**Background**

Our 1:16 toy tractors sell well, and their owners want something to tow. Children from three years up want to fill a trailer with sand, pull it to the other end of the sandpit and empty it there. We need a triple-axle tipping farm trailer that looks like a modern one and really tips.

**Goals**

- Carries 2 kg of dry sand, and tips to the rear by at least 40 degrees.
- One hand raises the loaded bed with no more than 20 N at its front edge. The bed stays up by itself, and a push of no more than 20 N there brings it down.
- The load stays in, even at full tip, until the child opens the rear, which then stays open.
- Picked up empty by the bed, the trailer stays closed.
- Unhitched, it does not tip forward when 20 N presses on the bed's front edge.
- With the bed fully raised, it withstands a further pull of 30 N at the front edge.

**Constraints**

- 60,000 a year.
- At most 500 mm long, 180 mm wide and 220 mm high with the bed down; at most 1 kg empty.
- Towed, only the wheels come within 10 mm of the floor.
- Tractor coupling: an upright 8 mm pin, open at the top, over a ledge 36 mm above the floor. There is 10 mm free ahead of the pin's centre. The trailer must pitch 10 degrees each way on it.
- Damp sand outdoors; stored indoors.
- EN 71-1 applies. Wheels must withstand a pull of 90 N.
- Factory cost up to €9 boxed, without tooling.
- We have injection moulding, pad printing and assembly lines, and regular suppliers of tools, stampings, die castings, springs, screws, turned and wire parts, rubber, motors and cartons.

The designer's answer:

**What the sand and the child do to it**

Sand weighing 20 N, spread over the floor, has its centre about 134 mm ahead of a hinge at the tail. The front edge is 332 mm ahead, so the sand adds 20 × 134 / 332 = 8 N to the lift. That leaves room under the 20 N limit for the bed's weight and a catch.

The worst pull is 30 N at the front edge of a bed that is already at its stop. Whatever limits the travel gets that force multiplied by the levers. The wheels must withstand 90 N along the axle. Damp sand speaks against small steel springs, grease and closed cylinders.

**A ram that holds the bed up**

Three ways of holding the bed are open.

- A stiff hinge. At 40 degrees the sand's centre is about 72 mm ahead of the hinge, which makes 1.4 N·m. On a 7 mm pin at friction 0.3, that takes a clamping force of about 1,400 N. Plastic eyes will not keep that up.
- An upright telescopic ram at the front, 300 mm from the hinge. It needs 2 × 300 × sin 20° = 205 mm of travel. Only about 89 mm lies between the bed and the 10 mm floor clearance, so it needs at least three sliding stages. That is too many pieces for the cost aim.
- A slanting ram under the middle of the bed. This one wins. Pinned 98 mm ahead of the middle axle and 109 mm ahead of the hinge, it tips the bed 47.5 degrees with 76 mm of travel, from 118.8 to 194.8 mm between pins. One rod in one barrel does that, and 42 mm of rod stays inside.

At full tip the ram acts 110 mm from the hinge. The sand and the bed ask about 13 N of it. Two catches on the rod's forked end click into windows in the barrel. Their holding flanks stand at 40 degrees, and I estimate that they let go at 30 to 56 N. With friction at 0.1 to 0.3, that is 1.33 times the force for flanks of 32 degrees, whose 23 N at worst would not keep up a bed full of packed damp sand. The front edge is 355 mm from the hinge, so release takes at most 56 × 110 / 355 = 17 N.

The same catches drop behind ramps when the bed is down. Lifted by the bed, the chassis and wheels pull with about 6 N × 120 / 48 = 15 N along the ram. The ramps are as steep as the flanks that hold the bed up, so they should hold at least the same 30 N. Raising the bed must overcome them: 30 to 56 N × 48 / 332 makes 4 to 8 N at the front edge, on top of 8 N for the sand and 1 N for the bed.

A solid collar, 11.8 mm across, ends the travel against a shoulder in the barrel. The pull of 30 N becomes 30 × 355 / 110 = 97 N there, or about 5 MPa on the ring of contact.

The rod is acetal, because its fork bends 0.8 mm a side on every stroke and rubs on ABS. At both ends of the travel the fork is relaxed. The barrel is open at its foot, so that air does not cushion the rod.

**Bed and chassis**

The bed needs about 0.115 m² of wall. In 0.5 mm steel that is 0.45 kg, against 0.22 kg in 1.8 mm ABS. Steel would take the trailer from 0.89 to about 1.1 kg, over the limit, and its edges would need hemming. ABS it is, stiffened by panels sunk 4 mm between raked posts.

The chassis is an inverted channel 64 mm wide, also in ABS, with a deck at 58 mm and a hollow beam along each side. The bed rests on the beams through two ribs, about 275 mm ahead of the hinge. At full tip the floor's rear edge stands 14 mm behind the underrun bar, so the sand falls clear.

The hinge eyes are long enough for the lowered bed to clear the front mudguards by about 14 mm. With eyes 5 mm shorter it would clear them by only 9 mm, and a finger 12 mm thick would be pinched there when the bed comes down.

The hinge pin is moulded too. It is 7.2 mm thick, with a head at one end and two barbed tongues that snap out behind the near beam. It needs no riveting and no screw.

**Getting the gate out of the sand's way**

A flap hung from the tail's upper corner would raise its lower edge by only 23 mm at 42.5 degrees. I hang the tailgate on two arms instead, from pivots 78 mm ahead of the tail. The same angle then raises the edge by about 72 mm.

A moulded cone on a leaf in each arm drops into seats in the bed's sides at 0, 42.5 and 62 degrees. No spring is needed.

**Wheels that stay on**

Tyres 78 mm across, on axles 86 mm apart, leave 8 mm between them. Solid tyres would weigh about 0.1 kg each, over 0.6 kg for six, so they are TPE shells, hollow from the inner side.

Loaded, each wheel carries 28.7 / 6 = 4.8 N, 23 mm outside its bearing. In a 4 mm axle that gives about 17.5 MPa, too much for a plastic stub that may stand loaded for days. Zinc-plated steel wire takes it easily, and costs less than a turned axle. Each end is knurled over 16 mm and pressed into a blind hub. A pull of 90 N spreads over π × 4 × 16 = 201 mm², or 0.45 MPa.

**Standing alone, and on the tractor**

Pressed with 20 N at the front edge, an empty trailer would tip over its front axle. A leg under the drawbar stands 0.5 mm off the floor and catches it. Folded forward, its lowest point is 16 mm up.

The hitch eye has a waist of 8.6 mm, only 1.4 mm high, and flares by 18 degrees both ways. It can pitch 14 degrees on the 8 mm pin.

**Moulding 60,000 a year**

At this number, hardened injection moulds pay. Colour goes into the resin, so nothing is painted.

- Bed and chassis are drawn off deep cores, with slides for the sides and cross holes. Walls are about 1.8 mm, with 0.6 degree of draft.
- Barrel, rod and hinge pin are parted lengthwise. A long core pin forms the barrel's bore.
- Each pair of mudguards is one moulding, with windows that free the barbs of its hooks. The front pair also holds the ram's pegs in their seats, which saves a clamp.
- The tyre's bead groove strips off its core.

Only wire is bought as parts: three axles, and a ram pin cut from the same stock, knurled in the middle and pressed into the rod.

**Putting it together**

1. Spring the leg into the drawbar and snap on the bumper.
2. Push the rod into the barrel from its foot, lay the ram in its seats and snap the front mudguards over it.
3. Set the bed on and push the hinge pin through. Raise the bed and press in the ram pin.
4. Snap on the rear mudguards, then the tailgate.
5. Pass the axles through, which also locks the mudguards. Stretch the tyres over the rims and press on the wheels.

**Check against the brief**

- Carrying 2 kg: the sand fills about 1.3 of the bed's 3.4 litres; how far the plastic sags under it is to be tested.
- Tip angle: met, 47.5 degrees for the 40 asked.
- Size: met, 442 × 160 × 203 mm, within 500 × 180 × 220 mm. Mass: met, 890 g of at most 1 kg.
- Floor clearance: met, 16 mm at the folded leg, over the limit of 10 mm.
- Coupling: met, 14 degrees of pitch where 10 are needed, and the eye reaches 8.2 mm ahead of the pin's centre, or about 9 mm when pitched 10 degrees, of the 10 mm free.
- Raising 2 kg with one hand: missed, because the other must hold the chassis down. The force, about 13 to 17 N, is to be tested. Staying up, and lowering with 9 to 17 N: to be tested.
- Staying closed when picked up: to be tested.
- Load kept in: to be tested. The margin is thin, an estimated 120 N·mm of hold against 100 N·mm from the sand. A fuller bed may push the gate open, so stiffer leaves are to be worked out. Staying open: to be tested.
- 20 N on the front edge: the leg catches it, and the trailer does not tip over the leg's sole, 23 mm further back: 20 × 23 = 460 N·mm stand against about 8.7 × 185 = 1,600 N·mm from its weight. The leg's strength is to be tested.
- 30 N at the stop: to be tested. The upward share, 56 N, goes through the front mudguards' hooks.
- 90 N on a wheel, and damp sand in the ram: to be tested.
- EN 71-1: missed as long as the bed can pinch a finger, with its ribs on the beams or with its lugs on the ram's barrel. The rest of it is to be tested.
- 60,000 a year: moulding and cut wire suit it, but capacity isn't shown. Six wheels each make 360,000 rims and as many tyres, so cavities, cycle times and assembly hours must be worked out.
- Cost: not costed. Mouldings, wire, assembly and carton must be priced against the €9. Moulded catches, coloured resin, paired mudguards and plain wire serve it.

**Weak spots, still open**

- Level full, the bed holds about 3.4 litres. That is some 5 kg of sand, far over the 2 kg it is designed for. At full tip its centre is about 40 mm ahead of the hinge, so it asks 50 × 40 / 110 = 18 N of the ram, and the bed 3 N more. Packed damp sand, at about 2 kg a litre, asks 68 × 40 / 110 + 3 = 28 N with the bed. The catches must let go above that, yet below 20 × 355 / 110 = 64 N. Their estimated 30 to 56 N barely fits between, so both limits are to be tested; if the catches turn out weaker, the overfilled bed may drop, and the rod needs a stiffer fork.
- Raising the bed takes a second hand on the chassis. About 9 N at the front edge already lifts the loaded trailer off its front wheels, before the catches let go. The sand alone takes 8 of these 9 N, so a cure needs a new chassis with the rear axle under the hinge, and a low catch that the lifting hand opens. Even then at most 6 × 120 / 332 = 2 N at the edge keeps the chassis down, and the ram's rubbing may use that up. Will the buyer accept the second hand instead?
- Once released, a loaded bed comes down by itself and can pinch a finger on the beams, where its ribs land. The ribs must land out of reach, and where is still to be worked out. A heel between walls, 40 mm from the hinge, would have to carry (20 × 134 + 20 × 332) / 40 = 233 N from the sand and a press of 20 N at the front edge, against 34 N on the ribs.
- The ram can pinch a finger too. With the bed down, its lugs stand only 118.8 - 113.5 - 4.6 = 0.7 mm from the barrel's mouth, and the raised bed leaves the rod between them bare. A finger's room or a guard is needed there, and is still to be worked out.
- The drawbar must be lifted about 15 mm to swing the leg.
- Some junctions are about 5 mm thick and may show sink marks.
- The barrel's lands and the hub bores have no draft, because the catches must rub evenly and the hubs must grip. They need polished steel.

The model below has neither a landing out of reach, nor a ram that spares fingers, nor a one-handed lift. The first two must be in it, and the buyer's answer in hand, before any tool is ordered.

design.py (build123d, millimetres) builds the pieces and their assembly, and ends with product, the parts list, where each made piece names the folder of its shop programs. Its other words: bodies: what moves as one, the first standing still; joins: how the copies of a body hold; joints: a tree, each at 0 in the pose drawn; holds_by: the pair that keeps a setting, or hand, or load; lifted: off the floor for this move; stops: copies that meet at the end of a range; loops: pins that close a linkage; followers: pushed along until they touch; rolls: how it runs on the floor; order: each copy with the way it comes from, and how far; show: about six seconds of the product at work; along: threaded on before the wire is fixed; limbs: a latch, tab or flap that bends as part of its piece; carries: the load of its use; yearly: how many are made in a year; spec: the ratings, loads, sizes and flows of such a product. Part 1 of 2:

FILE: design.py
"""Toy triple-axle tipping trailer, 1:16: moulded pieces that snap or are pinned together, on three steel axles."""
from math import atan2, cos, degrees, radians, sin, tan

from build123d import *


WALL, DRAFT, PLAY = 1.8, 0.6, 0.4
LEAN = tan(radians(DRAFT))
CUT, COMMON = Mode.SUBTRACT, Mode.INTERSECT

# Wheels: z runs along the axle, from 0 at the outer face
TYRE_R, TYRE_W, TREAD_BLOCKS = 39, 36, 36
RIM_R, RIM_W, BEAD_Z, BEAD = 23.3, 26, -18, 0.8
HUB_FLOOR, HUB_END, DISC_BACK = -5.5, -37.5, -11.8  # blind hub and back of the disc
AXLE_PITCH, WHEEL_Y = 86, 80
AXLES = (-AXLE_PITCH, 0, AXLE_PITCH)
AXLE_D, KNURL = 4, 16
GRIP = 0.06  # on the plain wire; the knurl, which stands about 0.25 over it and bites into the hub, is not drawn
AXLE_HALF = WHEEL_Y + HUB_FLOOR

# Chassis: x from the middle axle, z from the floor
TAIL, NOSE, HORN = -136, 177, 172
FRAME_Y, TROUGH_Y = 32, 24
TAIL_TOP, HORN_TOP, TAIL_UNDER, FRAME_UNDER = 74, 80, 49, 33
DECK = 58
WELL = (44, 109)  # opening in the deck for the ram
CROSS_WALLS = (-106, -72, -14, WELL[0] - 1.4, WELL[1] + 1.4)
HINGE, PIN_D, PIN_HOLE, PIN_HEAD, PIN_Y = (-124, 73), 7.2, 7.5, 9, 37
PIN_SPINE, PIN_SLIT, PIN_TONGUE, PIN_BARB_W = 2.2, 1.15, 14, 3  # two barbed tongues between the beams
PIN_LEDGE = TROUGH_Y - PIN_Y + 0.05
HITCH_X, HITCH_D, HITCH_R, DRAWBAR_Y = 268, 8, 8, 10
HITCH_Z, HITCH_WAIST, HITCH_PLAY, HITCH_FLARE = 41.5, 1.4, 0.6, 18  # the eye flares both ways, so that it can pitch
TANK_X, TANK_Y, TANK_Z, TANK_R = (148, 174), -36, 63, 8
BRACKET_X = (51, 66)
HOSE_HOLES = [(-21, 68.5, 7), (23, 68.5, 5)]
LEG_AT, LEG_PEG, LEG_Y, LEG_FOLD = (203, 40), 5, 6.85, 108
LEG_WALL, LEG_PAD_Y, LEG_PEG_Y = 1.8, 7.1, 9.3  # its cheeks run between two pads in the drawbar
LEG_NUB_R, LEG_NUB_Y, LEG_NUB_TIP, LEG_RAMP = 7.8, 7.95, 1.3, 42  # a nub on each cheek lies in a groove of the pad, down and folded
LEG_NUB = (LEG_NUB_R * cos(radians(LEG_FOLD / 2)), -LEG_NUB_R * sin(radians(LEG_FOLD / 2)))
BARB, HOOK, FRONT_HOOK_W, REAR_HOOK_W = 0.7, 1.5, 5, 7  # snap hooks
BUMPER_CATCH, BUMPER_HOOKS = -116, [(TROUGH_Y, 1, 58.2, 65), (FRAME_Y, -1, 49.6, 55.4)]  # wall, way of the barb, heights
REAR_HOOK, FRONT_HOOK_X = (-122.5, 14), 101
BUMPER_BARB_X, FRONT_BARB_Z, REAR_BARB_Z = BUMPER_CATCH + 0.15, DECK - WALL - TYRE_R - 0.2, DECK - TYRE_R + 0.05

# Bumper
BUMPER_FACE, BAR_X, BAR_Y, BAR_Z = TAIL - 0.05, (-153, -147), 61, (22, 32)
HANGERS_Y = (28, 59)
LAMP_Y, LAMP_Z, PLATE = (45, 69), (55, 65), 2.6

# Mudguards: from their axle
FRONT_GUARD_R, REAR_GUARD_R = 47, 45.5
GUARD_Y, GUARD_T, GUARD_LIP, GUARD_TOP, GUARD_FOOT = (43, 78), 2.6, 3.2, 78, 8
CHEQUER_TURN, CHEQUER_PITCH = 6.5, 6
FRONT_KEY, REAR_KEY, KEY_W, KEY_H = 30, 14.1, 2.6, 4  # ribs on the chassis that keep the guards from turning
WEB_Y, WEB_HOLE = (39.7, 42), 5.4  # each guard has an inner web, which the axle passes through

# Bed: x from its tail, z from the lower edge of its sides
TIP = 47.5
BED_L, BED_H, BED_Y, FLOOR = 322, 85, 72, 7
FRONT_RAKE, POST_RAKE = 14, 12
POST_X, POST_W, POST_PITCH, REAR_POST = 41, 14, 53, 15
PANEL_TOPS, PANEL_DEPTH = (50, 50, 79, 79, 64, 64), 4
BAY_Z, BAY_DEPTH = (59, 78), 2.4
RAIL_Y, MARKERS_X, MARKER_H = BED_Y + 0.8, (178, 291), 2.6
FLARE_L = REAR_POST - 2.2
HEAD_Z, HEAD_STEP = (80, 104), 7
EYE, EYE_R, EYE_Y = (27.5, -26), 9, (32.2, 36.6)  # deep enough for a finger between the lowered bed and the mudguards
RUNNER_Y = TROUGH_Y + 4  # ribs under the floor
LUG, LUG_R, LUG_D, LUG_Y = (136.5, -11), 4.6, AXLE_D + PLAY, (5.1, 7.4)  # two eyes for the ram's pin
BAY_HOLE, BAY_HOLE_D = (67, 69.5), 2.4

# Tailgate: drawn shut on the bed
GATE_OPEN, GATE_RAKE, GATE_X, GATE_Y = 42.5, 5, -7.8, 79.5
GATE_UNDER, GATE_H = -2.5, 81
GATE_PANELS = [(27, 61, 11, 75), (-17, 17, 11, 29), (-17, 17, 62, 75)]
ARM_Y, ARM_UNDER, ARM_BOX = BED_Y + 0.5, 62.5, 68
PIVOT, PIVOT_D, PIVOT_HOLE = (78, 73), 9, 9.3
PIVOT_Y, PIVOT_BARB, PIVOT_BARB_W, PIVOT_HEAD = 67.45, 0.55, 3.2, 1.3  # barbs behind the wall of the bed
PRONG_T, PRONG_SLIT, PRONG_ROOT = 1.15, 1.1, 76  # their prongs root deep in the arm, in two notches
STOP_R, STOP_D, GATE_MOST = 14.4, 5, 62
NUB, NUB_D, NUB_H, NUB_TAPER = (59, 65), 6, 2.1, 50  # a cone on a leaf in each arm
NUB_SEATS, SEAT_PLAY = (-0.4, GATE_OPEN + 0.4, GATE_MOST + 0.2), 0.15  # in the bed: they hold the gate shut, open and at its stop
LEAF_W, LEAF_T, ARM_T = 14, 1.6, 2.7  # the arm is thicker behind the leaf, against twisting

# Ram
FOOT, TRUNNION_D, BRACKET_Y = (98, 51.5), 5, 10
BARREL_DS, BARREL_STEPS, BARREL_TAIL, MOUTH = (16.2, 15.4, 14.6), (53, 86), -5, 113.5
ROD_DS, ROD_STEP = (10.2, 9.8), 44
ROD_L, ROD_TOP, ROD_BORES, ROD_CORE = 123, 4.6, (6.2, 6), 62.5
GUIDE_D, SHOULDER, BORE, BORE_DRAFT = 10.5, 100, 12.1, 0.52
COLLAR_D, COLLAR_L = 11.8, 3.5  # on the rod; it meets the shoulder under the barrel's guide and ends the stroke
FORK_Z, FORK_GAP = -102, 4.2  # the rod ends in a springy fork
CATCH_Z, CATCH_R, CATCH_W, CATCH_FLAT = -119, 6.9, 3.6, 1  # on each half of the fork
RAMP_UP, RAMP_DOWN = 40, 40  # the flanks of a catch that hold the bed up, and down
LAND_R, LAND_ARC = 6.1, 44  # two parallel lands in the bore, on which the catches rub
RAM_PIN_HALF, RAM_PIN_KNURL = LUG_Y[1], 10


def bed_place(tip):
    return Pos(HINGE[0], 0, HINGE[1]) * Rot(0, -tip, 0) * Pos(-EYE[0], 0, -EYE[1])


def on_bed(point, tip=TIP):
    return (bed_place(tip) * Pos(point[0], 0, point[1])).position


RAM_FOOT, RAM_HEAD = Vector(FOOT[0], 0, FOOT[1]), on_bed(LUG)
RAM_WAY = (RAM_HEAD - RAM_FOOT).normalized()
RAM_OUT, RAM_IN = (RAM_HEAD - RAM_FOOT).length, (on_bed(LUG, 0) - RAM_FOOT).length
COLLAR_Z = SHOULDER - RAM_OUT - 0.03


def side(y):
    """The upright plane at y, drawn in x and z. It faces -y."""
    return Plane.XZ.offset(-y)


def across(x, way=1):
    """The upright plane at x that faces way along x, drawn in y (times way) and z."""
    return Plane((x, 0, 0), (0, way, 0), (way, 0, 0))


def level(z, way=1):
    """The level plane at z that faces way along z, drawn in x and y (times way)."""
    return Plane((0, 0, z), (1, 0, 0), (0, 0, way))


def rect(a0, a1, b0, b1):
    return [(a0, b0), (a1, b0), (a1, b1), (a0, b1)]


def both_sides(half):
    return half + [(-a, b) for a, b in reversed(half)]


def raked(x, z, angle):
    return (x + z * tan(radians(angle)), z)


def swung(point, angle):
    """Where a point of the shut tailgate lies on the bed when the gate is open by angle."""
    return Vector(PIVOT) + (Vector(point) - Vector(PIVOT)).rotate(Axis.Z, -angle)


def flank(r, ramp):
    """How far a flank lies from the middle of the rod's catch, at radius r."""
    return CATCH_FLAT / 2 + (CATCH_R - r) / tan(radians(ramp))


def beam_top(x):
    return TAIL_TOP + (x - TAIL) * (HORN_TOP - TAIL_TOP) / (HORN - TAIL)


def prism(plane, outline, depth, taper=0, mode=Mode.ADD):
    """Sketches a polygon on plane and extrudes it."""
    clockwise = sum(a[0] * b[1] - a[1] * b[0] for a, b in zip(outline, outline[1:] + outline[:1])) < 0
    with BuildSketch(plane) as sketch:
        Polygon(*(outline[::-1] if clockwise else outline), align=None)
    extrude(sketch.sketch, depth, taper=taper, mode=mode)


def sunk(plane, outline, depth, taper=0, mode=CUT):
    """The same, backward from the plane."""
    prism(Plane(plane.origin, plane.x_dir, -plane.z_dir), [(a, -b) for a, b in outline], depth, taper, mode)


def peg(plane, at, d, depth, taper=0, mode=Mode.ADD):
    """Sketches a circle on plane and extrudes it."""
    with BuildSketch(plane) as sketch, Locations(at):
        Circle(d / 2)
    extrude(sketch.sketch, depth, taper=taper, mode=mode)


def blade(outline, y, thick, root):
    """A plate in x and z, centred on y. It is thick at the plane root and thins by the draft."""
    with BuildPart() as plate:
        prism(side(y + thick / 2), outline, thick)
        draft(plate.faces().filter_by(Axis.Y), root, DRAFT)
    add(plate.part)


def make_tyre():
    mid, seat = -TYRE_W / 2, RIM_R - 0.1
    with BuildPart() as tyre:
        with BuildSketch(Plane.XZ):
            with BuildLine():
                ThreePointArc((seat, -0.8), (28, 0), (33, -0.8))
                RadiusArc((33, -0.8), (38.4, -7), 7.5)
                ThreePointArc((38.4, -7), (TYRE_R, mid), (37.4, -TYRE_W))
                Polyline((37.4, -TYRE_W), (35.8, -TYRE_W), (35.4, -8))  # hollow from the inner side
                RadiusArc((35.4, -8), (30, -2.5), -5.6)
                Polyline((30, -2.5), (25.5, -2.5), (25.2, BEAD_Z - 6), (seat + 0.5, BEAD_Z - 6), (seat, BEAD_Z - 2.5),
                         (RIM_R + BEAD, BEAD_Z - 0.6), (RIM_R + BEAD, BEAD_Z + 0.6), (seat, BEAD_Z + 2.5), (seat, -0.8))
            make_face()
            with Locations((TYRE_R + 0.1, mid + 5.5), (TYRE_R + 0.1, mid - 5.5)):
                Circle(0.9, mode=CUT)
        revolve(axis=Axis.Z)
        outer = [(37.6, mid + 1), (37, -7), (34, 1), (41, 1), (41, mid + 1)]
        inner = [(37.6, mid - 1), (36.9, -TYRE_W - 1), (41, -TYRE_W - 1), (41, mid - 1)]
        for outline, start in ((outer, 0), (inner, 180 / TREAD_BLOCKS)):  # staggered tread notches
            with BuildPart(mode=Mode.PRIVATE) as notch:
                prism(side(1.2), outline, 2.4)
            with PolarLocations(0, TREAD_BLOCKS, start):
                add(notch.part, mode=CUT)
    return tyre.part


def make_rim():
    bore = (AXLE_D - GRIP) / 2
    with BuildPart() as rim:
        with BuildSketch(Plane.XZ) as section:
            Polygon((0, -3.5), (7, -3.5), (7.4, -8), (12, -8), (13, -10), (20.6, -10), (21.4, 0), (RIM_R - 0.2, 0),  # cap and dish
                    (RIM_R, BEAD_Z + 2.4), (RIM_R + BEAD, BEAD_Z + 0.5), (RIM_R + BEAD, BEAD_Z - 0.5), (RIM_R, BEAD_Z - 2.4),  # bead
                    (RIM_R - 0.15, 1 - RIM_W), (RIM_R - 0.6, -RIM_W), (21.5, -RIM_W), (21.3, DISC_BACK), (12, DISC_BACK), (11, -9.8), (5.7, -9.8),
                    (5.5, HUB_FLOOR), (4.2, HUB_FLOOR), (3.85, HUB_END), (bore + 0.3, HUB_END), (bore, HUB_FLOOR - KNURL), (bore, HUB_FLOOR),
                    (0, HUB_FLOOR), align=None)
            fillet([v for v in section.vertices() if v.Y > -4 and v.X > 1], 0.7)
            fillet([v for v in section.vertices() if 11.5 < v.X < 21 and v.Y > DISC_BACK + 1], 0.8)
        revolve(axis=Axis.Z)
        with BuildSketch(level(-8)), PolarLocations(9.9, 8):  # wheel nuts
            RegularPolygon(1.3, 6)
        extrude(amount=1.4)
        with BuildSketch(level(-9, -1)), PolarLocations(17, 6, 30):
            Circle(1.3)
        extrude(amount=4, mode=CUT)
        with BuildPart(mode=Mode.PRIVATE) as rib:  # on the inner face
            blade([(3.2, -5), (6.4, -5), (6.4, -9), (11.5, -9), (12.5, -11), (22.2, -11), (22.2, -15), (3.2, -19)], 0, 1.3, level(-5, -1))
        with PolarLocations(0, 6):
            add(rib.part)
    return rim.part


def wire(half):
    with BuildPart() as length:
        Cylinder(AXLE_D / 2, 2 * half)
        chamfer(length.edges().filter_by(GeomType.CIRCLE), 0.4)
    return length.part


def make_axle():
    return wire(AXLE_HALF)


FRAME_SIDE = [(TAIL, TAIL_UNDER), (TAIL + 0.3, TAIL_TOP), (HORN, HORN_TOP), (HORN + 2, 78), (NOSE + 4, 78), (NOSE + 3.9, 75),
              (NOSE + 0.4, 73), (NOSE, FRAME_UNDER), (-100, FRAME_UNDER), (-114, TAIL_UNDER)]
CATCH_WINDOWS = [(side(3 - y), rect(BUMPER_CATCH, BUMPER_CATCH + 4.5, z0 + 0.8, z1 + 0.2)) for y, _, z0, z1 in BUMPER_HOOKS]
DRAWBAR_SIDE = [(NOSE - 1, FRAME_UNDER), (NOSE + 1, FRAME_UNDER), (252, 35), (253, 36.5), (HITCH_X + HITCH_R + 1, 37.5),
                (HITCH_X + HITCH_R + 1, 45), (NOSE - 1, 53)]


def drawbar(inset):
    """The drawbar's body, or with inset the channel under it."""
    with BuildPart() as bar:
        with BuildSketch(level(FRAME_UNDER - 1)):
            root, tip = (NOSE + 0.5, HITCH_X - 6.5) if inset else (NOSE - 1, HITCH_X)
            half = [(root, inset - DRAWBAR_Y), (LEG_AT[0] + 14, inset - DRAWBAR_Y), (tip, inset - HITCH_R)]
            Polygon(*half, *[(x, -y) for x, y in reversed(half)], align=None)
        extrude(amount=25, taper=DRAFT)
        if not inset:
            peg(level(FRAME_UNDER - 1), (HITCH_X, 0), 2 * HITCH_R + 0.4, 25, DRAFT)
        prism(side(20), [(x, z - inset) for x, z in DRAWBAR_SIDE], 40, mode=COMMON)
    return bar.part


def leg_pad():
    """Inside the drawbar's far wall. The leg's nub drops into its groove."""
    x, deep = LEG_AT[0], 1.1
    with BuildPart() as pad:
        half = LEG_NUB_TIP / 2 + 0.03 + (LEG_NUB_Y - LEG_PAD_Y) / tan(radians(LEG_RAMP))
        groove = [(x + LEG_NUB[0] + a, y) for a, y in both_sides([(half, LEG_PAD_Y), (half - deep / tan(radians(LEG_RAMP)), LEG_PAD_Y + deep)])]
        prism(level(FRAME_UNDER), [(x - 4, DRAWBAR_Y - 1), (x - 4, LEG_PAD_Y), *groove[::-1], (x + 10, LEG_PAD_Y), (x + 10, DRAWBAR_Y - 1)], 16.6, -DRAFT)
    return pad.part

def make_chassis():
    under, inner, pad = DECK - WALL, FRAME_Y - WALL, leg_pad()
    with BuildPart() as hollow:  # open underside, slots in the beams, cross walls
        prism(across(TAIL), both_sides([(inner, 32), (inner - 0.5, 80), (TROUGH_Y + 2.5, 80), (TROUGH_Y + 2.2, under)]), NOSE - TAIL)
        prism(side(FRAME_Y), [(TAIL + 1.8, 32), (NOSE - 1.6, 32), (NOSE - 2, 76.2), (HORN + 1, 76.4), (HORN - 1, HORN_TOP - WALL),
                              (TAIL + 2.3, TAIL_TOP - WALL)], 2 * FRAME_Y, mode=COMMON)
        for x in CROSS_WALLS:
            prism(level(81, -1), rect(x - 1.1, x + 1.1, -FRAME_Y, FRAME_Y), 37, DRAFT, CUT)
    with BuildPart() as trough:
        prism(across(TAIL - 1), both_sides([(TROUGH_Y - 0.05, 54), (TROUGH_Y + 0.25, 82)]), NOSE - TAIL + 6)
        for x0, x1 in ((TAIL - 2, WELL[0]), (WELL[1], NOSE + 6)):
            prism(level(53), rect(x0, x1, -FRAME_Y, FRAME_Y), DECK - 53, mode=CUT)
    with BuildPart() as chassis:
        prism(side(0), FRAME_SIDE, FRAME_Y)
        add(hollow.part, mode=CUT)
        peg(side(1 - TROUGH_Y), HINGE, PIN_D + 6, FRAME_Y - TROUGH_Y + 1)
        add(trough.part, mode=CUT)
        outer = side(-FRAME_Y)
        for x in AXLES:  # axle bosses
            peg(outer, (x, TYRE_R), 11, (WEB_Y[0] if x else WHEEL_Y + HUB_END) - 0.5 - FRAME_Y, 3)
            peg(side(1 - inner), (x, TYRE_R), AXLE_D + PLAY, 30, -DRAFT, CUT)
        prism(outer, rect(-48, -46, 42, 71), 5, 2)  # suspension gussets
        prism(outer, [(-40, 70), (-38, 70), (-29, 48), (-31, 48)], 4, 2)
        for z in (55, 58, 61):  # leaves of the spring
            prism(outer, rect(-44, -24, z, z + 1.4), 0.6)
        for x in (AXLE_PITCH + FRONT_KEY, -AXLE_PITCH - REAR_KEY):
            prism(outer, rect(x - KEY_W / 2, x + KEY_W / 2, 62, beam_top(x) - 1), KEY_H, 1)
        x0, x1 = BRACKET_X  # pocket bracket
        prism(outer, [(x0, 67), (x1, 67), (x1, beam_top(x1) + 1), (x0, beam_top(x0) + 1)], 6, 1)
        prism(side(-FRAME_Y), [(x, beam_top(x) + up) for x, up in ((x0 - 1, 0), (x1 + 1, 0), (x1 + 1, 2), (x0 - 1, 2))], 7, mode=CUT)
        prism(level(80, -1), rect(x0 + 2, x1 - 2, FRAME_Y + 0.2, FRAME_Y + 4.2), 11, 1, CUT)
        peg(side(0), HINGE, PIN_HOLE, FRAME_Y, mode=CUT)
        for plane, window in CATCH_WINDOWS:
            prism(plane, window, 12, -DRAFT, CUT)
        x, y = REAR_HOOK
        prism(level(under), rect(x - REAR_HOOK_W / 2 - 0.3, x + REAR_HOOK_W / 2 + 0.3, -y - 0.1, HOOK + BARB + 0.3 - y), WALL, mode=CUT)
        wall = CROSS_WALLS[-1]
        blade([(FOOT[0] - 6.5, DECK), (FOOT[0] - 6.3, 42.5), (wall, 44), (wall, DECK)], -BRACKET_Y, 2.6, level(DECK, -1))
        with BuildSketch(side(0)), Locations((FOOT[0], FOOT[1] + 5)):  # seats of the ram's trunnions
            SlotCenterToCenter(10, TRUNNION_D + PLAY, rotation=90)
        extrude(amount=BRACKET_Y + 2, mode=CUT)
        blade([(wall, under + 1), (wall, 45), (NOSE - 1, 35), (NOSE - 1, under + 1)], 1 - DRAWBAR_Y, 1.6, level(under + 1, -1))
        mirror(about=Plane.XZ)
        with BuildSketch(level(under, -1)), Locations((-43, 0), (14, 0)):  # diagonal ribs
            Rectangle(68, 1.3, rotation=45)
            Rectangle(68, 1.3, rotation=-45)
        extrude(amount=6, taper=DRAFT)
        for x, z, d in HOSE_HOLES:
            peg(side(FRAME_Y), (x, z), d, 10, mode=CUT)
        with BuildPart(mode=Mode.PRIVATE) as tank:  # air tank
            with BuildSketch(across(TANK_X[0] - 1)):
                with BuildLine():
                    low, high = TANK_Z - TANK_R, TANK_Z + TANK_R
                    Polyline((TANK_Y, low), (1 - FRAME_Y, low - 0.1), (1 - FRAME_Y, high + 0.1), (TANK_Y, high))
                    ThreePointArc((TANK_Y, high), (TANK_Y - TANK_R, TANK_Z), (TANK_Y, low))
                make_face()
            extrude(amount=TANK_X[1] - TANK_X[0] + 1, dir=(1, 0, 0))
            split(bisect_by=Plane((TANK_X[0], -FRAME_Y, 0), z_dir=(1, 0.04, 0)))
            peg(across(TANK_X[1], -1), (-TANK_Y + 1.6, TANK_Z), 10, TANK_X[1] - TANK_X[0] - 2.4, DRAFT, CUT)  # cored from the front
        add(tank.part)
        for x in (TANK_X[0] + 7, TANK_X[1] - 4):  # its brackets and their bolts
            prism(side(-FRAME_Y), rect(x - 1.2, x + 1.2, TANK_Z - TANK_R - 3, TANK_Z - TANK_R + 0.5), 3.5, 1)
            peg(side(-FRAME_Y), (x, TANK_Z - TANK_R - 9), 3, 1, 5)
        prism(side(TROUGH_Y - 0.1), [(NOSE - 0.1, 32), (NOSE - 0.4, DECK + 1), (NOSE + 2, DECK + 1), (NOSE + 2, 32)], 2 * TROUGH_Y - 0.2, mode=CUT)
        add(drawbar(0))
        add(drawbar(WALL), mode=CUT)
        for way in (-1, 1):  # hitch eye, to no public standard
            peg(level(HITCH_Z, way), (HITCH_X, 0), HITCH_D + HITCH_PLAY, HITCH_WAIST / 2, mode=CUT)
            peg(level(HITCH_Z + way * HITCH_WAIST / 2, way), (HITCH_X, 0), HITCH_D + HITCH_PLAY, 5, -HITCH_FLARE, CUT)
        x, z = LEG_AT
        stop = [(x - 12.2, z - 6.2), (x - 10.4, z - 4.4), (x - 10.2, 51), (x - 12.6, 51)]  # for the leg
        prism(side(DRAWBAR_Y - 1), stop, 2 * DRAWBAR_Y - 2)
        add([pad, pad.mirror(Plane.XZ)])
        ramps = [(LEG_PEG_Y - 0.3, FRAME_UNDER - 1), (LEG_PEG_Y - 0.3, z - 6.3), (LEG_PAD_Y - 0.4, z - 2.9)]  # lead the leg's pegs in
        prism(across(x - 2.4), both_sides(ramps), 4.8, mode=CUT)
        peg(side(DRAWBAR_Y), LEG_AT, LEG_PEG, 2 * DRAWBAR_Y, mode=CUT)
    return chassis.part


LEG_SOLE = 0.5 - LEG_AT[1]
LEG_WEB = [(-11, -17), (-30, -28), (-21.4, LEG_SOLE + WALL), (-21.4, LEG_SOLE), (20, LEG_SOLE), (20, -17)]

def leg_channel():
    with BuildPart() as channel:
        prism(across(-39), rect(LEG_WALL - LEG_Y, LEG_Y - LEG_WALL, LEG_SOLE + WALL, 10), 50, DRAFT)
        prism(side(LEG_Y), LEG_WEB, 2 * LEG_Y, mode=CUT)
        prism(across(-39), rect(-0.6, 0.6, LEG_SOLE, 11), 50, -DRAFT, CUT)  # a middle rib, which meets the stops
        for way in (-1, 1):  # gussets where the cheeks leave the web
            prism(across(-39), [(way * y, z) for y, z in ((LEG_Y, -17.8), (2.8, -17.8), (2.8, -17.2), (LEG_Y, -11))], 50, -DRAFT, CUT)
    return channel.part


def make_leg():
    """Drawn about its pivot. Its cheeks spring into the drawbar, and their nubs hold it down or folded."""
    with BuildPart() as leg:
        with BuildSketch(side(0)) as outline:
            Polygon((1.5, 7.5), (-31.5, -25.5), (-38, LEG_SOLE), (-18, LEG_SOLE), (-18, LEG_SOLE + 1.5), (-27.5, -28.5), (7.6, -8.4), align=None)
            fillet(outline.vertices().sort_by(Axis.X)[-2:], 4.3)
        extrude(amount=LEG_Y, taper=DRAFT)
        peg(side(-LEG_Y), (0, 0), LEG_PEG - 0.3, LEG_PEG_Y - LEG_Y)
        chamfer(leg.edges().group_by(Axis.Y)[0], 0.4)
        high = LEG_NUB_Y - LEG_Y
        peg(side(-LEG_Y), LEG_NUB, LEG_NUB_TIP + 2 * high / tan(radians(LEG_RAMP)), high, 90 - LEG_RAMP)
        mirror(about=Plane.XZ)
        add(leg_channel(), mode=CUT)
    return leg.part


def make_bumper():
    face, (z0, z1) = BUMPER_FACE, BAR_Z
    rear = across(face, -1)
    with BuildPart() as bumper:
        prism(rear, [(0, 35), (30, 35), (FRAME_Y + 2.8, 45), (FRAME_Y + 2.8, 55.6), (LAMP_Y[0] + 1, 55.6), (LAMP_Y[0] + 1, 67.4), (0, 67.4)], PLATE)
        for z in (55.8, 65.2):  # ribs of the lamp bar
            prism(rear, rect(-1, LAMP_Y[0] + 1.4, z, z + 2.2), 6, 1)
        prism(rear, rect(LAMP_Y[0] - 1.2, LAMP_Y[0] + 1.6, 55.4, 67.6), 6.3, 1)
        for z, y in ((TAIL_UNDER - 2.2, FRAME_Y), (DECK + 0.2, TROUGH_Y - 5)):  # lips under the tail and over the deck
            prism(across(face), rect(-y, 1, z, z + 2), 3, 1)
        prism(across(BAR_X[1], -1), rect(-1, BAR_Y, z0, z1), BAR_X[1] - BAR_X[0], 1)  # underrun bar
        prism(across(BAR_X[1], -1), rect(-1, BAR_Y - 3.6, z0 + WALL, z1 - WALL), BAR_X[1] - BAR_X[0] - WALL, 1, CUT)
        for y in HANGERS_Y:
            blade([(face, z1), (BAR_X[1] - 0.5, z1 - 0.5), (-142.5, 36), (-142.5, LAMP_Z[0] + 1), (face, LAMP_Z[0] + 1.2)], -y, 3.4, rear)
            blade([(face, z1 - 1), (face, z1 + 1), (BAR_X[1] - 4.5, z1 - 1), (BAR_X[1] - 4.5, z0 + 1), (BAR_X[1], z0 + 3)], -y, 3.4, across(BAR_X[0]))
        prism(rear, rect(*LAMP_Y, *LAMP_Z), 6.5, 1)  # lamp box
        prism(rear, rect(LAMP_Y[0] + WALL, LAMP_Y[1] - WALL, LAMP_Z[0] + WALL, LAMP_Z[1] - WALL), 4, 1, CUT)
        prism(across(face - 6.5), rect(2 - LAMP_Y[1], -2 - LAMP_Y[0], LAMP_Z[0] + 2, LAMP_Z[1] - 2), 0.6, mode=CUT)  # seat of the lamp label
        for y, way, h0, h1 in BUMPER_HOOKS:
            prism(across(face), rect(0.2 * way - y, 2.6 * way - y, h0, h1), BUMPER_CATCH + 4 - face, DRAFT / 1.2)
            barb = [(0, 1.2), (0, -BARB), (0.9, -BARB), (3.7, 0.8)]
            prism(level(h0 + 1.1), [(BUMPER_BARB_X + a, b * way - y) for a, b in barb], h1 - h0 - 1.5)
            prism(rear, rect(y - 0.2 * way, y + 2.3 * way, h0, h1), PLATE, mode=CUT)
        split(bisect_by=Plane.XZ)
        mirror(about=Plane.XZ)
        prism(rear, rect(-13, 13, 33, 47), 8, 1)  # rear coupling, without its pin
        prism(across(face - 8), rect(-11, 11, 35, 45), 8, 1, CUT)
        prism(rear, rect(-66, -39, 36, LAMP_Z[0] + 1.5), 7.5, 1)  # number plate
        prism(rear, rect(-64, -41, 38, LAMP_Z[0] - 1), 5, 1, CUT)
        prism(across(face - 7.5), rect(41, 64, 38, LAMP_Z[0] - 1), 0.6, mode=CUT)
    return bumper.part


FRONT_BARB = (FRONT_HOOK_X - AXLE_PITCH, TROUGH_Y - 0.45, FRONT_HOOK_W)
REAR_BARB = (-REAR_HOOK[0] - AXLE_PITCH, REAR_HOOK[1], REAR_HOOK_W)


def barb_window(x, y, width, back=0):
    """The window in a bridge that frees the barb of a hook at x and y; back widens it toward the hook."""
    return rect(x - width / 2, x + width / 2, y - back, y + 2.8)


def guard_sweep(section, angle=GUARD_TOP, mode=Mode.ADD):
    """Revolves a section in radius and y about the axle, from level up to the guard's top edge."""
    with BuildSketch(Plane.XY) as sketch:
        Polygon(*section, align=None)
    revolve(sketch.sketch, Axis((0, 0, 0), (0, -1, 0)), angle, mode=mode)


def quarter_guard(r, inner_edge):
    """The far guard with its lip and chequer plate; inner_edge closes its section toward the chassis."""
    y0, y1 = GUARD_Y
    with BuildPart() as guard:
        guard_sweep([(r, y1 - 0.4), (r - GUARD_LIP, y1), (r - GUARD_LIP, y1 - 1.6), (r - GUARD_T, y1 - 1.9), *inner_edge])
        split(bisect_by=level(GUARD_FOOT))
        with BuildPart(mode=Mode.PRIVATE) as tread:
            prism(across(r - 0.2), rect(-2.2, 2.2, -0.8, 0.8), 0.45, 30)
        add([Rot(0, -15 - CHEQUER_TURN * i, 0) * Pos(0, y0 + 5 + CHEQUER_PITCH * j, 0) * Rot(45 * (-1) ** (i + j), 0, 0) * tread.part
             for i in range(10) for j in range(5)])
        split(bisect_by=across(r - 1, -1))
    return guard.part


def web_edge(r):
    """The upper edge of a guard's web, from behind the axle to the top of the guard."""
    return [(-5.5, GUARD_FOOT), *[(a * cos(radians(GUARD_TOP)), a * sin(radians(GUARD_TOP))) for a in (r - 6, r)]]


def guard_web(r, lean):
    """Ties the far guard to its axle, between chassis and hub. Above the guard's foot its inner face leans by lean."""
    (y0, y1), top = WEB_Y, r - GUARD_FOOT
    with BuildPart() as web:
        prism(across(-6), [(y0 + 0.05, -6), (y1 - 0.05, -6), (y1 + 0.5, r), (y0 - 0.1 + lean * top, r), (y0 - 0.1, GUARD_FOOT)], r + 6)
        prism(side(y1 + 1), [*web_edge(r), (r, r), (r, GUARD_FOOT), (r - 1.6, GUARD_FOOT), (r - 2, 2), (7, -5.5), (-5, -5.5)], 5, mode=COMMON)
        peg(side(y1 + 1), (0, 0), 2 * r - 1.8, 5, mode=COMMON)
        peg(side(y1 + 1), (0, 0), WEB_HOLE, 5, mode=CUT)
    return web.part


def make_front_guards():
    r, y0 = FRONT_GUARD_R, GUARD_Y[0]
    (x, _, width), foot, catch = FRONT_BARB, FOOT[0] - AXLE_PITCH, FRONT_BARB_Z
    with BuildPart() as guards:
        guard_sweep(rect(r - GUARD_T, r, 0, y0 + 1))  # bridge
        prism(side(y0 + 2), rect(19.7, 50, -1, 50), y0 + 3, mode=CUT)
        add(quarter_guard(r, [(r - GUARD_T, FRAME_Y + 0.3), (r, FRAME_Y + 0.5)]))
        add(guard_web(r, -LEAN))
        slot = KEY_W / 2 + 0.2
        prism(level(r - 8, -1), rect(FRONT_KEY - slot, FRONT_KEY + slot, -FRAME_Y - KEY_H - PLAY, -FRAME_Y), 9, -DRAFT, CUT)
        seat = [beam_top(AXLE_PITCH + a) - TYRE_R for a in (10.2, 19)]
        blade([(10, 45), (10.2, seat[0]), (19, seat[1]), (19.1, 41.5)], FRAME_Y - 0.6, 3, level(45, -1))
        keep = FOOT[1] + TRUNNION_D / 2 + PLAY - TYRE_R  # a finger holds the ram's trunnion down
        blade([(10, 45), (foot - 1.7, keep), (foot + 2.2, keep), (foot + 2.5, 35), (18, 35), (18.2, 42)], BRACKET_Y, 2.4, level(45, -1))
        prism(level(44.8, -1), rect(10.1, 12, -BRACKET_Y, 1), 9.8, DRAFT)
        prism(level(44), rect(10.3, 16.5, -BRACKET_Y - 1, 1), 2.3, 3)  # cap of the ram's bearing block
        with BuildPart(mode=Mode.PRIVATE) as rib:  # along the top edge
            prism(level(44.9, -1), rect(9.9, 12.2, 1 - GUARD_Y[1], 1), 44.7 - seat[0], DRAFT)
            split(bisect_by=Plane((0, y0 + 5, seat[0]), z_dir=(0, -0.11, 1)))
        add(rib.part)
        y = TROUGH_Y - 0.15
        sunk(level(r), barb_window(*FRONT_BARB), 8, DRAFT)
        with BuildPart(mode=Mode.PRIVATE) as hook:
            prism(across(x - width / 2), [(y - 0.3, 50), (y, catch), (TROUGH_Y + BARB, catch), (TROUGH_Y + BARB - 0.05, catch - 0.8),
                                           (y - 0.5, catch - 3), (y - HOOK, catch - 3), (y - HOOK - 0.7, 50)], width)
            draft(hook.faces().filter_by(Axis.X), level(r, -1), DRAFT)
            guard_sweep(rect(1, r - 0.1, 0, y0), mode=COMMON)
        add(hook.part)
        split(bisect_by=Plane.XZ, keep=Keep.BOTTOM)
        mirror(about=Plane.XZ)
    return guards.part


def make_rear_guards():
    """Drawn like the front pair, and turned half round on the chassis."""
    r, y0 = REAR_GUARD_R, sum(WEB_Y) / 2
    (x, y, width), catch = REAR_BARB, REAR_BARB_Z
    with BuildPart() as guards:
        add(quarter_guard(r, [(r - GUARD_T, WEB_Y[1] + 3), (r - GUARD_T - 2, y0), (r - GUARD_T, WEB_Y[0] + 0.4), (r, WEB_Y[0] + 0.6)]))
        add(guard_web(r, LEAN))
        gap = FRAME_Y + 0.3  # bridge under the chassis, and ribs that bear on its side
        prism(level(GUARD_FOOT), [(29, 0), (43.5, 0), (43.5, y0), (6.5, y0), (6.5, gap), (29, gap)], WALL)
        for x0 in (29, 41.1):
            prism(level(GUARD_FOOT, -1), rect(x0, x0 + 2.4, -y0, 1), 5.8, DRAFT)
        prism(level(GUARD_FOOT, -1), rect(30, 42, 0.4 - y, 2.6 - y), 5, DRAFT)
        prism(level(GUARD_FOOT), rect(REAR_KEY - KEY_W * 1.5 - 0.4, REAR_KEY - KEY_W / 2, gap, y0), 25, DRAFT)
        prism(level(GUARD_FOOT), barb_window(*REAR_BARB), WALL, DRAFT, CUT)
        with BuildPart(mode=Mode.PRIVATE) as hook:
            prism(across(x - width / 2), [(y, GUARD_FOOT + WALL), (y - 0.1, catch), (y + BARB, catch), (y + BARB - 0.05, catch + 0.8),
                                           (y - 0.5, catch + 3), (y - HOOK + 0.1, catch + 3), (y - HOOK - 0.1, GUARD_FOOT + WALL)], width)
            draft(hook.faces().filter_by(Axis.X), level(GUARD_FOOT), DRAFT)
        add(hook.part)
        split(bisect_by=Plane.XZ, keep=Keep.BOTTOM)
        mirror(about=Plane.XZ)
    return guards.part


BED_SIDE = Plane((0, BED_H * LEAN - BED_Y, 0), (1, 0, 0), (0, -1, -LEAN))  # the outside of the near wall
ARM_FACE = Plane((0, -ARM_Y - 0.2, 0), (-1, 0, 0), (0, 1, 0))  # the inside of the tailgate's near arm


def bed_front(z, out=0):
    return raked(BED_L + out, z, FRONT_RAKE)


BED_OUTLINE = [(0, 0), bed_front(0), bed_front(HEAD_Z[0]), bed_front(HEAD_Z[0], HEAD_STEP), bed_front(HEAD_Z[1], HEAD_STEP),
               (341, HEAD_Z[1]), (329, 90), (327.5, BED_H), (1.2, BED_H), (0, PIVOT[1] - 1)]  # the corner clears the swinging gate


def panel(k, z0, z1, grow=0, first=None):
    """Outline of the k-th panel between the posts; the bulge behind it is larger by grow, and has draft."""
    x1 = POST_X + k * POST_PITCH
    x0, rake = (REAR_POST - grow, 0) if first or k == 0 else (x1 - POST_PITCH + POST_W, POST_RAKE)
    slant = DRAFT if grow else 0
    rear, front = ([raked(x, z, angle) for z in (z0, z1)] for x, angle in ((x0 - grow, rake + slant), (x1 + grow, POST_RAKE - slant)))
    return [rear[0], *front, rear[1]]


def runner_side():
    """A rib under the floor. Its foot rests on the chassis beam when the bed is down."""
    top = FLOOR - WALL + 1
    foot = [(x, beam_top(on_bed((x, 0), 0).X) - on_bed((0, 0), 0).Z + 0.02) for x in (297, 310)]
    return [(1, top), (1, 0.5), (296, 0.5), *foot, (315, 0.5), (BED_L - 1, 0.5), (BED_L - 1, top)]


def floor_eye(at, r, ys, hole, flanks):
    """A round-ended lug under the floor, between ys on the near side; its rear and front edges lean by flanks."""
    top = FLOOR - WALL + 1
    with BuildPart() as eye:
        with BuildSketch(side(-ys[0])), Locations(at):
            Circle(r)
            rear, front = ([(way * (r - 0.1) * cos(a), -(r - 0.1) * sin(a)), (way * (r / cos(a) + (top - at[1]) * tan(a)), top - at[1])]
                           for way, a in zip((-1, 1), map(radians, flanks)))
            Polygon(rear[0], *front, rear[1], align=None)
        extrude(amount=ys[1] - ys[0])
        draft(eye.faces().filter_by(Axis.Y), level(top, -1), DRAFT)
        peg(side(0), at, hole, BED_Y, mode=CUT)
    return eye.part

def make_bed():
    (low, high), under, wall_y = HEAD_Z, FLOOR - WALL, -BED_SIDE.origin.Y - WALL
    inside, bay = BED_SIDE.offset(0.5 - WALL), BED_SIDE.offset(-BAY_DEPTH)
    with BuildPart() as room:
        prism(side(0), [(-1, FLOOR), bed_front(FLOOR, -WALL), bed_front(low + WALL, -WALL), bed_front(low + WALL, HEAD_STEP - WALL),
                        bed_front(high + 1, HEAD_STEP - WALL), (-1, high + 1)], BED_Y)
        split(bisect_by=BED_SIDE.offset(-WALL), keep=Keep.BOTTOM)
        fillet([e for e in room.edges() if e.center().X > 0 and e.center().Y < -1 and e.center().Z < low], 1.2)
    with BuildPart() as panels:
        for k, top in enumerate(PANEL_TOPS):
            sunk(BED_SIDE, panel(k, under, top), PANEL_DEPTH, 12, Mode.ADD)
        split(bisect_by=Plane((0, BED_SIDE.origin.Y, FLOOR - 0.5), z_dir=(0, -3, 2)))
    with BuildPart() as bed:
        prism(side(0), BED_OUTLINE, BED_Y + 1)
        split(bisect_by=BED_SIDE, keep=Keep.BOTTOM)
        add(room.part, mode=CUT)
        prism(side(0), [bed_front(z, HEAD_STEP + out) for z, out in ((high - 2.4, -1), (high - 2.4, 5), (high, 5), (high, -1))], BED_Y - 4)  # lip
        front = Plane((BED_L - 1, 0, 0), (0, 1, 0), (1, 0, -tan(radians(FRONT_RAKE))))
        sunk(front, rect(-27, -22, FLOOR - 1.5, 73), 2.2, 30, Mode.ADD)  # rib of the front wall
        prism(level(0), rect(1.4, BED_L - 1.4, 1.4 + BED_SIDE.origin.Y, 5), under, FRONT_RAKE, CUT)  # recessed underside
        for k, top in enumerate(PANEL_TOPS):  # sunk panels between hollow posts
            sunk(inside, panel(k, under + 0.3, top + WALL, 2.5), PANEL_DEPTH + 0.5, 12, Mode.ADD)
        sunk(inside, panel(1, under + 0.3, BAY_Z[1] + WALL, 2.5, first=True), BAY_DEPTH + 0.5, 12, Mode.ADD)
        add(panels.part, mode=CUT)
        sunk(BED_SIDE, panel(1, *BAY_Z, first=True), BAY_DEPTH, 3)
        prism(across(0), both_sides([(wall_y + 0.3, FLOOR - 0.25), (wall_y + 0.3 + 80 * LEAN, FLOOR + 80)]), FLARE_L, DRAFT, CUT)  # flared mouth
        prism(BED_SIDE.offset(-0.5), [(230, 64.4), (323, 64.4), (326.5, 81), (233.5, 81)], 1.1)  # name board
        prism(side(1 - BED_Y), rect(101, 327, 81.6, BED_H), RAIL_Y - BED_Y + 1)  # top rail
        for x in MARKERS_X:  # marker lamps
            prism(side(-wall_y - 0.5), [(x, 0.1), (x, -MARKER_H), (x + 10, -MARKER_H), (x + 11, 0.1)], RAIL_Y - wall_y - 0.5)
            blade([(x, under + 1), (x, -MARKER_H), (x + 10, -MARKER_H), (x + 13, under + 1)], -wall_y, 2.4, level(under + 1, -1))  # its root
        with BuildSketch(BED_SIDE.offset(-PANEL_DEPTH)):  # hoses
            for shift in (0, 3):
                with BuildLine():
                    ThreePointArc((33 + shift, 14), (35.5 + shift, 32), (43 + shift, 47))
                trace(line_width=1.4)
        extrude(amount=0.9)
        prism(bay, [(23, 77), (27, 67), (30, 67), (30, 77)], BAY_DEPTH - 0.2, 3)  # imitation gate cylinder
        for x0, x1, d in ((28, 46, 7), (46, 70, 3.6)):
            prism(bay, rect(x0, x1, 65.5 - d / 2, 65.5 + d / 2), d * 0.27, 35)
        prism(bay, [raked(x, z, POST_RAKE) for x, z in rect(88, 89.6, BAY_Z[0] - 0.5, BAY_Z[1] + 0.5)], 1, 3)  # pipe at the front of the bay
        x, z = NUB  # track of the tailgate's nub, backing of its middle seat, and its seats
        prism(bay, rect(x - 3.8, x + 1.6, z + 0.5, BAY_Z[1] + 0.5), BAY_DEPTH, 3)
        sunk(inside, [(x - 6, BAY_Z[1]), (x + 5, BAY_Z[1]), (x + 4, BED_H - 1.5), (x - 4, BED_H - 1.5)], BAY_DEPTH - 0.3, 12, Mode.ADD)
        for angle in NUB_SEATS:
            seat = swung(NUB, angle)
            peg(ARM_FACE, (-seat.X, seat.Y), NUB_D + 2 * SEAT_PLAY, NUB_H + 0.25, NUB_TAPER, CUT)
        peg(bay, PIVOT, PIVOT_D + 5, BAY_DEPTH - 0.1, 3)
        for at, d in ((PIVOT, PIVOT_HOLE), (BAY_HOLE, BAY_HOLE_D)):
            peg(side(-60), at, d, 15, mode=CUT)
        with BuildSketch(BED_SIDE.offset(-BAY_DEPTH - WALL - 0.2)):  # rim of the bearing plate inside the wall
            with BuildLine():
                CenterArc(PIVOT, 15, 170, 200)
            trace(line_width=1.2)
        extrude(amount=0.5)
        peg(bay, swung((PIVOT[0] + STOP_R, PIVOT[1]), GATE_MOST + 16), STOP_D + 3, BAY_DEPTH - 0.1, 3)  # for the tailgate's stop peg
        with BuildSketch(bay):
            with BuildLine():
                way = CenterArc(PIVOT, STOP_R, degrees((PLAY - 0.02) / STOP_R) - GATE_MOST, 20)
            SlotArc(way, STOP_D + 2 * PLAY)
        extrude(amount=BAY_DEPTH + 1, mode=CUT)
        add(floor_eye(EYE, EYE_R, EYE_Y, PIN_HOLE, (0, 17)))
        add(floor_eye(LUG, LUG_R, LUG_Y, LUG_D, (35, 15)))
        blade(runner_side(), -RUNNER_Y, 1.7, level(under + 1, -1))
        mirror(about=Plane.XZ)
    return bed.part


def make_hinge_pin():
    """Along -z from its head. Unsplit in both eyes; two tongues snap out behind the near beam."""
    r, end, ledge = PIN_D / 2, -2 * PIN_Y - 0.8, PIN_LEDGE
    with BuildPart() as pin:
        with BuildSketch(Plane.XZ):
            Polygon((0, end), (r - 0.8, end), (r, end + 0.8), (r, 0), (PIN_HEAD / 2, 0), (PIN_HEAD / 2, 1.2), (3.8, 2), (0, 2), align=None)
        revolve(axis=Axis.Z)
        for way in (-1, 1):
            barb = [(r - 0.6, ledge), (PIN_HEAD / 2, ledge), (PIN_HEAD / 2, ledge - 0.8), (r - 0.6, ledge - 4.5)]
            prism(across(-PIN_BARB_W / 2), [(way * y, z) for y, z in barb], PIN_BARB_W)
        with BuildSketch(Plane.YZ):
            with Locations((0, ledge + (PIN_SLIT - PIN_TONGUE) / 2)), GridLocations(PIN_SPINE + PIN_SLIT, 0, 2, 1):
                SlotOverall(PIN_TONGUE + PIN_SLIT, PIN_SLIT, rotation=90)
            with Locations((0, ledge + PIN_SLIT / 2)), GridLocations(PIN_SPINE + PIN_SLIT + r, 0, 2, 1):
                Rectangle(r, PIN_SLIT)
        extrude(amount=r + 1, taper=-DRAFT, both=True, mode=CUT)
        for way in (-1, 1):  # cored from both sides
            with BuildSketch(across(0.9 * way, way)):
                for z0, z1 in ((-0.5, ledge + 3), (ledge - PIN_TONGUE - 2, end + 2.2)):
                    with Locations((0, (z0 + z1) / 2)):
                        SlotOverall(z0 - z1, 2.4, rotation=90)
            extrude(amount=r, taper=-DRAFT, mode=CUT)
    return pin.part


GATE_BASE = Plane(Pos(GATE_X, 0, GATE_UNDER) * Rot(0, -GATE_RAKE, 0))
GATE_BACK = Plane(Pos(GATE_BASE.origin) * Rot(0, DRAFT - GATE_RAKE, 0) * across(0, -1).location)
GATE_FACE = across(-0.05)
GATE_FRONT = Plane(GATE_BASE.origin + 16 * GATE_BASE.x_dir, (0, 1, 0), GATE_BASE.x_dir)
TRAY_Y, TRAY_Z = 68.7, (1.8, 80.7)
CHEEK_EDGE = [(-2.5, -9), (-2.5, 6), (2.5, 6), (12, 47), (31, ARM_UNDER)]
ARM_WALL = [(ARM_BOX, GATE_H - 1), (ARM_BOX + 2, ARM_UNDER - 1), (96, ARM_UNDER - 1), (94.5, GATE_H - 1)]
LEAF = [(NUB[0] - LEAF_W / 2 - 1.4, GATE_H), (NUB[0] - 3.6, NUB[1] - 4), (NUB[0] + 4, NUB[1] - 4), (NUB[0] + LEAF_W / 2 - 1.4, GATE_H)]
PIVOT_PLANE = Plane((PIVOT[0], 0, PIVOT[1]), GATE_BASE.x_dir, GATE_BASE.z_dir)


def tray_outline(grow=0):
    """The hollow in the gate's inner face. It narrows at the top, to draw between the pivots."""
    wide, narrow = TRAY_Y + grow, PIVOT_Y - PIVOT_HEAD - 0.3 + grow
    return both_sides([(wide, TRAY_Z[0] - grow), (wide, 58 + grow), (narrow, 61 + grow), (narrow, TRAY_Z[1] + grow)])


def gate_hood(inset):
    """The chamfered box that the gate is cut from, or with inset the room in it."""
    i, j = inset, 0.4 * inset
    with BuildPart() as hood:
        half = [(i, j - 71), (6 + j, i - GATE_Y), (110.5 - i, i - GATE_Y)]
        prism(GATE_BASE, half + [(x, -y) for x, y in reversed(half)], 100, DRAFT)
        prism(across(-30), both_sides([(GATE_Y + 1, -9), (GATE_Y + 1, GATE_H - 8 - 1.5 * i), (GATE_Y - 5 - j, GATE_H - i)]), 140, mode=COMMON)
        split(bisect_by=Plane((-14.5 + 1.4 * i, 0, 74), z_dir=(-1, 0, 0.7)), keep=Keep.BOTTOM)
    return hood.part

def make_tailgate():
    x, z = PIVOT
    with BuildPart() as tray:
        prism(across(-20), both_sides([(TRAY_Y + 1.6, GATE_UNDER - 1), (TRAY_Y + 2.4, GATE_H - 1)]), 21)
        split(bisect_by=GATE_FACE, keep=Keep.BOTTOM)
        add(gate_hood(1), mode=COMMON)
        sunk(GATE_FRONT, tray_outline(), 20, DRAFT)
    with BuildPart() as gate:
        add(gate_hood(0))
        add(gate_hood(WALL), mode=CUT)
        blade(ARM_WALL, -ARM_Y - 0.7, 2.4, level(GATE_H - 1, -1))
        with BuildPart(mode=Mode.PRIVATE) as block:  # thickens the arm, and fills it behind the pivot
            prism(side(-ARM_Y - 1.5), [(4, GATE_H), (12, 52), (NUB[0] - 7, 52), (NUB[0] - 9, GATE_H)], 6)
            add(gate_hood(ARM_T), mode=CUT)
            prism(PIVOT_PLANE.offset(-12), rect(-7, 7, -GATE_Y, -ARM_Y - 0.5), 21, -DRAFT)
            add(gate_hood(1), mode=COMMON)
        add(block.part)
        with BuildSketch(side(GATE_Y + 1)):  # side view of cheek and arm
            with BuildLine():
                Polyline(CHEEK_EDGE[-1], (110, ARM_UNDER), (110, 90), (-30, 90), (-30, -9), *CHEEK_EDGE[:-1])
                RadiusArc(*CHEEK_EDGE[-2:], 20)
            make_face()
        extrude(amount=2 * GATE_Y + 2, dir=(0, -1, 0), mode=COMMON)
        prism(GATE_FACE, both_sides([(ARM_Y + 0.15, -5), (ARM_Y + 0.15, ARM_UNDER - 3), (ARM_Y, z), (ARM_Y + 0.15, GATE_H + 3)]), 110, mode=CUT)
        add(tray.part)
        for y0, y1, z0, z1 in GATE_PANELS:
            sunk(GATE_BACK.offset(-1), rect(y0 - WALL, y1 + WALL, z0 - WALL, z1 + WALL), 4.5 + WALL, 8, Mode.ADD)
            sunk(GATE_BACK, rect(y0, y1, z0, z1), 5.5, 8)
        slit, root = PIVOT_D / 2 - PRONG_T - PRONG_SLIT / 2, ARM_FACE.offset(ARM_Y + 0.2 - PRONG_ROOT)
        notch = PIVOT_D / 2 + PRONG_SLIT - slit
        with BuildSketch(PIVOT_PLANE), Locations((0, 5 - PRONG_ROOT)), GridLocations(2 * slit + notch, 0, 2, 1):  # notches round the prongs
            Rectangle(notch, 10)
        extrude(amount=13, taper=-DRAFT, both=True, mode=CUT)
        peg(root.offset(-0.2), (-x, z), PIVOT_D, PRONG_ROOT + 0.2 - PIVOT_Y)
        peg(root.offset(-0.2), (-x, z), PIVOT_D + 1.3, 1.2, 45)
        with BuildPart(mode=Mode.PRIVATE) as barbs:
            head = root.offset(PRONG_ROOT - PIVOT_Y)
            peg(head, (-x, z), PIVOT_HOLE + 2 * PIVOT_BARB, PIVOT_HEAD, 35)
            prism(head, rect(-x - 6, -x + 6, z - PIVOT_BARB_W / 2, z + PIVOT_BARB_W / 2), PIVOT_HEAD, mode=COMMON)
        add(barbs.part)
        with BuildSketch(PIVOT_PLANE), Locations((0, 5.7 - PRONG_ROOT)), GridLocations(2 * slit, 0, 2, 1):
            SlotOverall(12, PRONG_SLIT, rotation=90)
        extrude(amount=13, taper=-DRAFT, both=True, mode=CUT)
        peg(ARM_FACE, (-x - STOP_R, z), STOP_D, 3)
        with BuildPart(mode=Mode.PRIVATE) as leaf:
            section = [(0.15, GATE_H - 1), (0, NUB[1]), (0.05, NUB[1] - 3.2), (LEAF_T - 0.1, NUB[1] - 3.2), (LEAF_T + 0.15, GATE_H - 1)]
            prism(across(NUB[0] - LEAF_W), [(-ARM_Y - a, b) for a, b in section], 2 * LEAF_W)
            prism(side(-ARM_Y + 1), LEAF, 4, mode=COMMON)
        add(leaf.part)
        peg(ARM_FACE, (-NUB[0], NUB[1]), NUB_D, NUB_H, NUB_TAPER)
        split(bisect_by=Plane.XZ)
        mirror(about=Plane.XZ)
        prism(GATE_BACK, rect(-15, 15, 31, 60), 0.8)  # grain chute and its lever
        prism(GATE_BACK, [(20, 8), (23, 8), (23, 61.5), (15.5, 61.5), (15.5, 58.5), (20, 58.5)], 1.8)
    return gate.part


def barrel_bore():
    """Widens to the foot and runs on past it. The lands stay parallel, and end in ramps that hold the bed down."""
    start, r = RAM_IN + CATCH_Z + 0.05, BARREL_DS[2] / 2
    with BuildPart() as land:
        with BuildSketch(Plane.XZ):
            Polygon((LAND_R, SHOULDER), (LAND_R, start + flank(LAND_R, RAMP_DOWN)), (r, start + flank(r, RAMP_DOWN)), (r, SHOULDER), align=None)
        revolve(axis=Axis.Z, revolution_arc=LAND_ARC)
    with BuildPart() as bore:
        peg(level(SHOULDER, -1), (0, 0), BORE, SHOULDER - BARREL_TAIL + 30, -BORE_DRAFT)
        with PolarLocations(0, 2, -LAND_ARC / 2):
            add(land.part, mode=CUT)
        peg(level(MOUTH, -1), (0, 0), GUIDE_D, MOUTH - SHOULDER, -BORE_DRAFT)
    return bore.part


def make_barrel():
    """Along z from its trunnions."""
    ends = (BARREL_TAIL, *BARREL_STEPS, MOUTH)
    window, half = RAM_OUT + CATCH_Z, flank(LAND_R, RAMP_UP) + 0.03
    with BuildPart() as barrel:
        for d, z0, z1 in zip(BARREL_DS, ends, ends[1:]):
            peg(level(z0), (0, 0), d, z1 - z0)
        peg(side(BRACKET_Y + 1.3), (0, 0), TRUNNION_D, 2 * BRACKET_Y + 2.6)
        add(barrel_bore(), mode=CUT)
        for way in (-1, 1):  # the rod's catches click in here and hold the bed up
            prism(across(0, way), rect(-CATCH_W / 2 - 0.3, CATCH_W / 2 + 0.3, window - half, window + half + PLAY), BARREL_DS[0], mode=CUT)
    return barrel.part
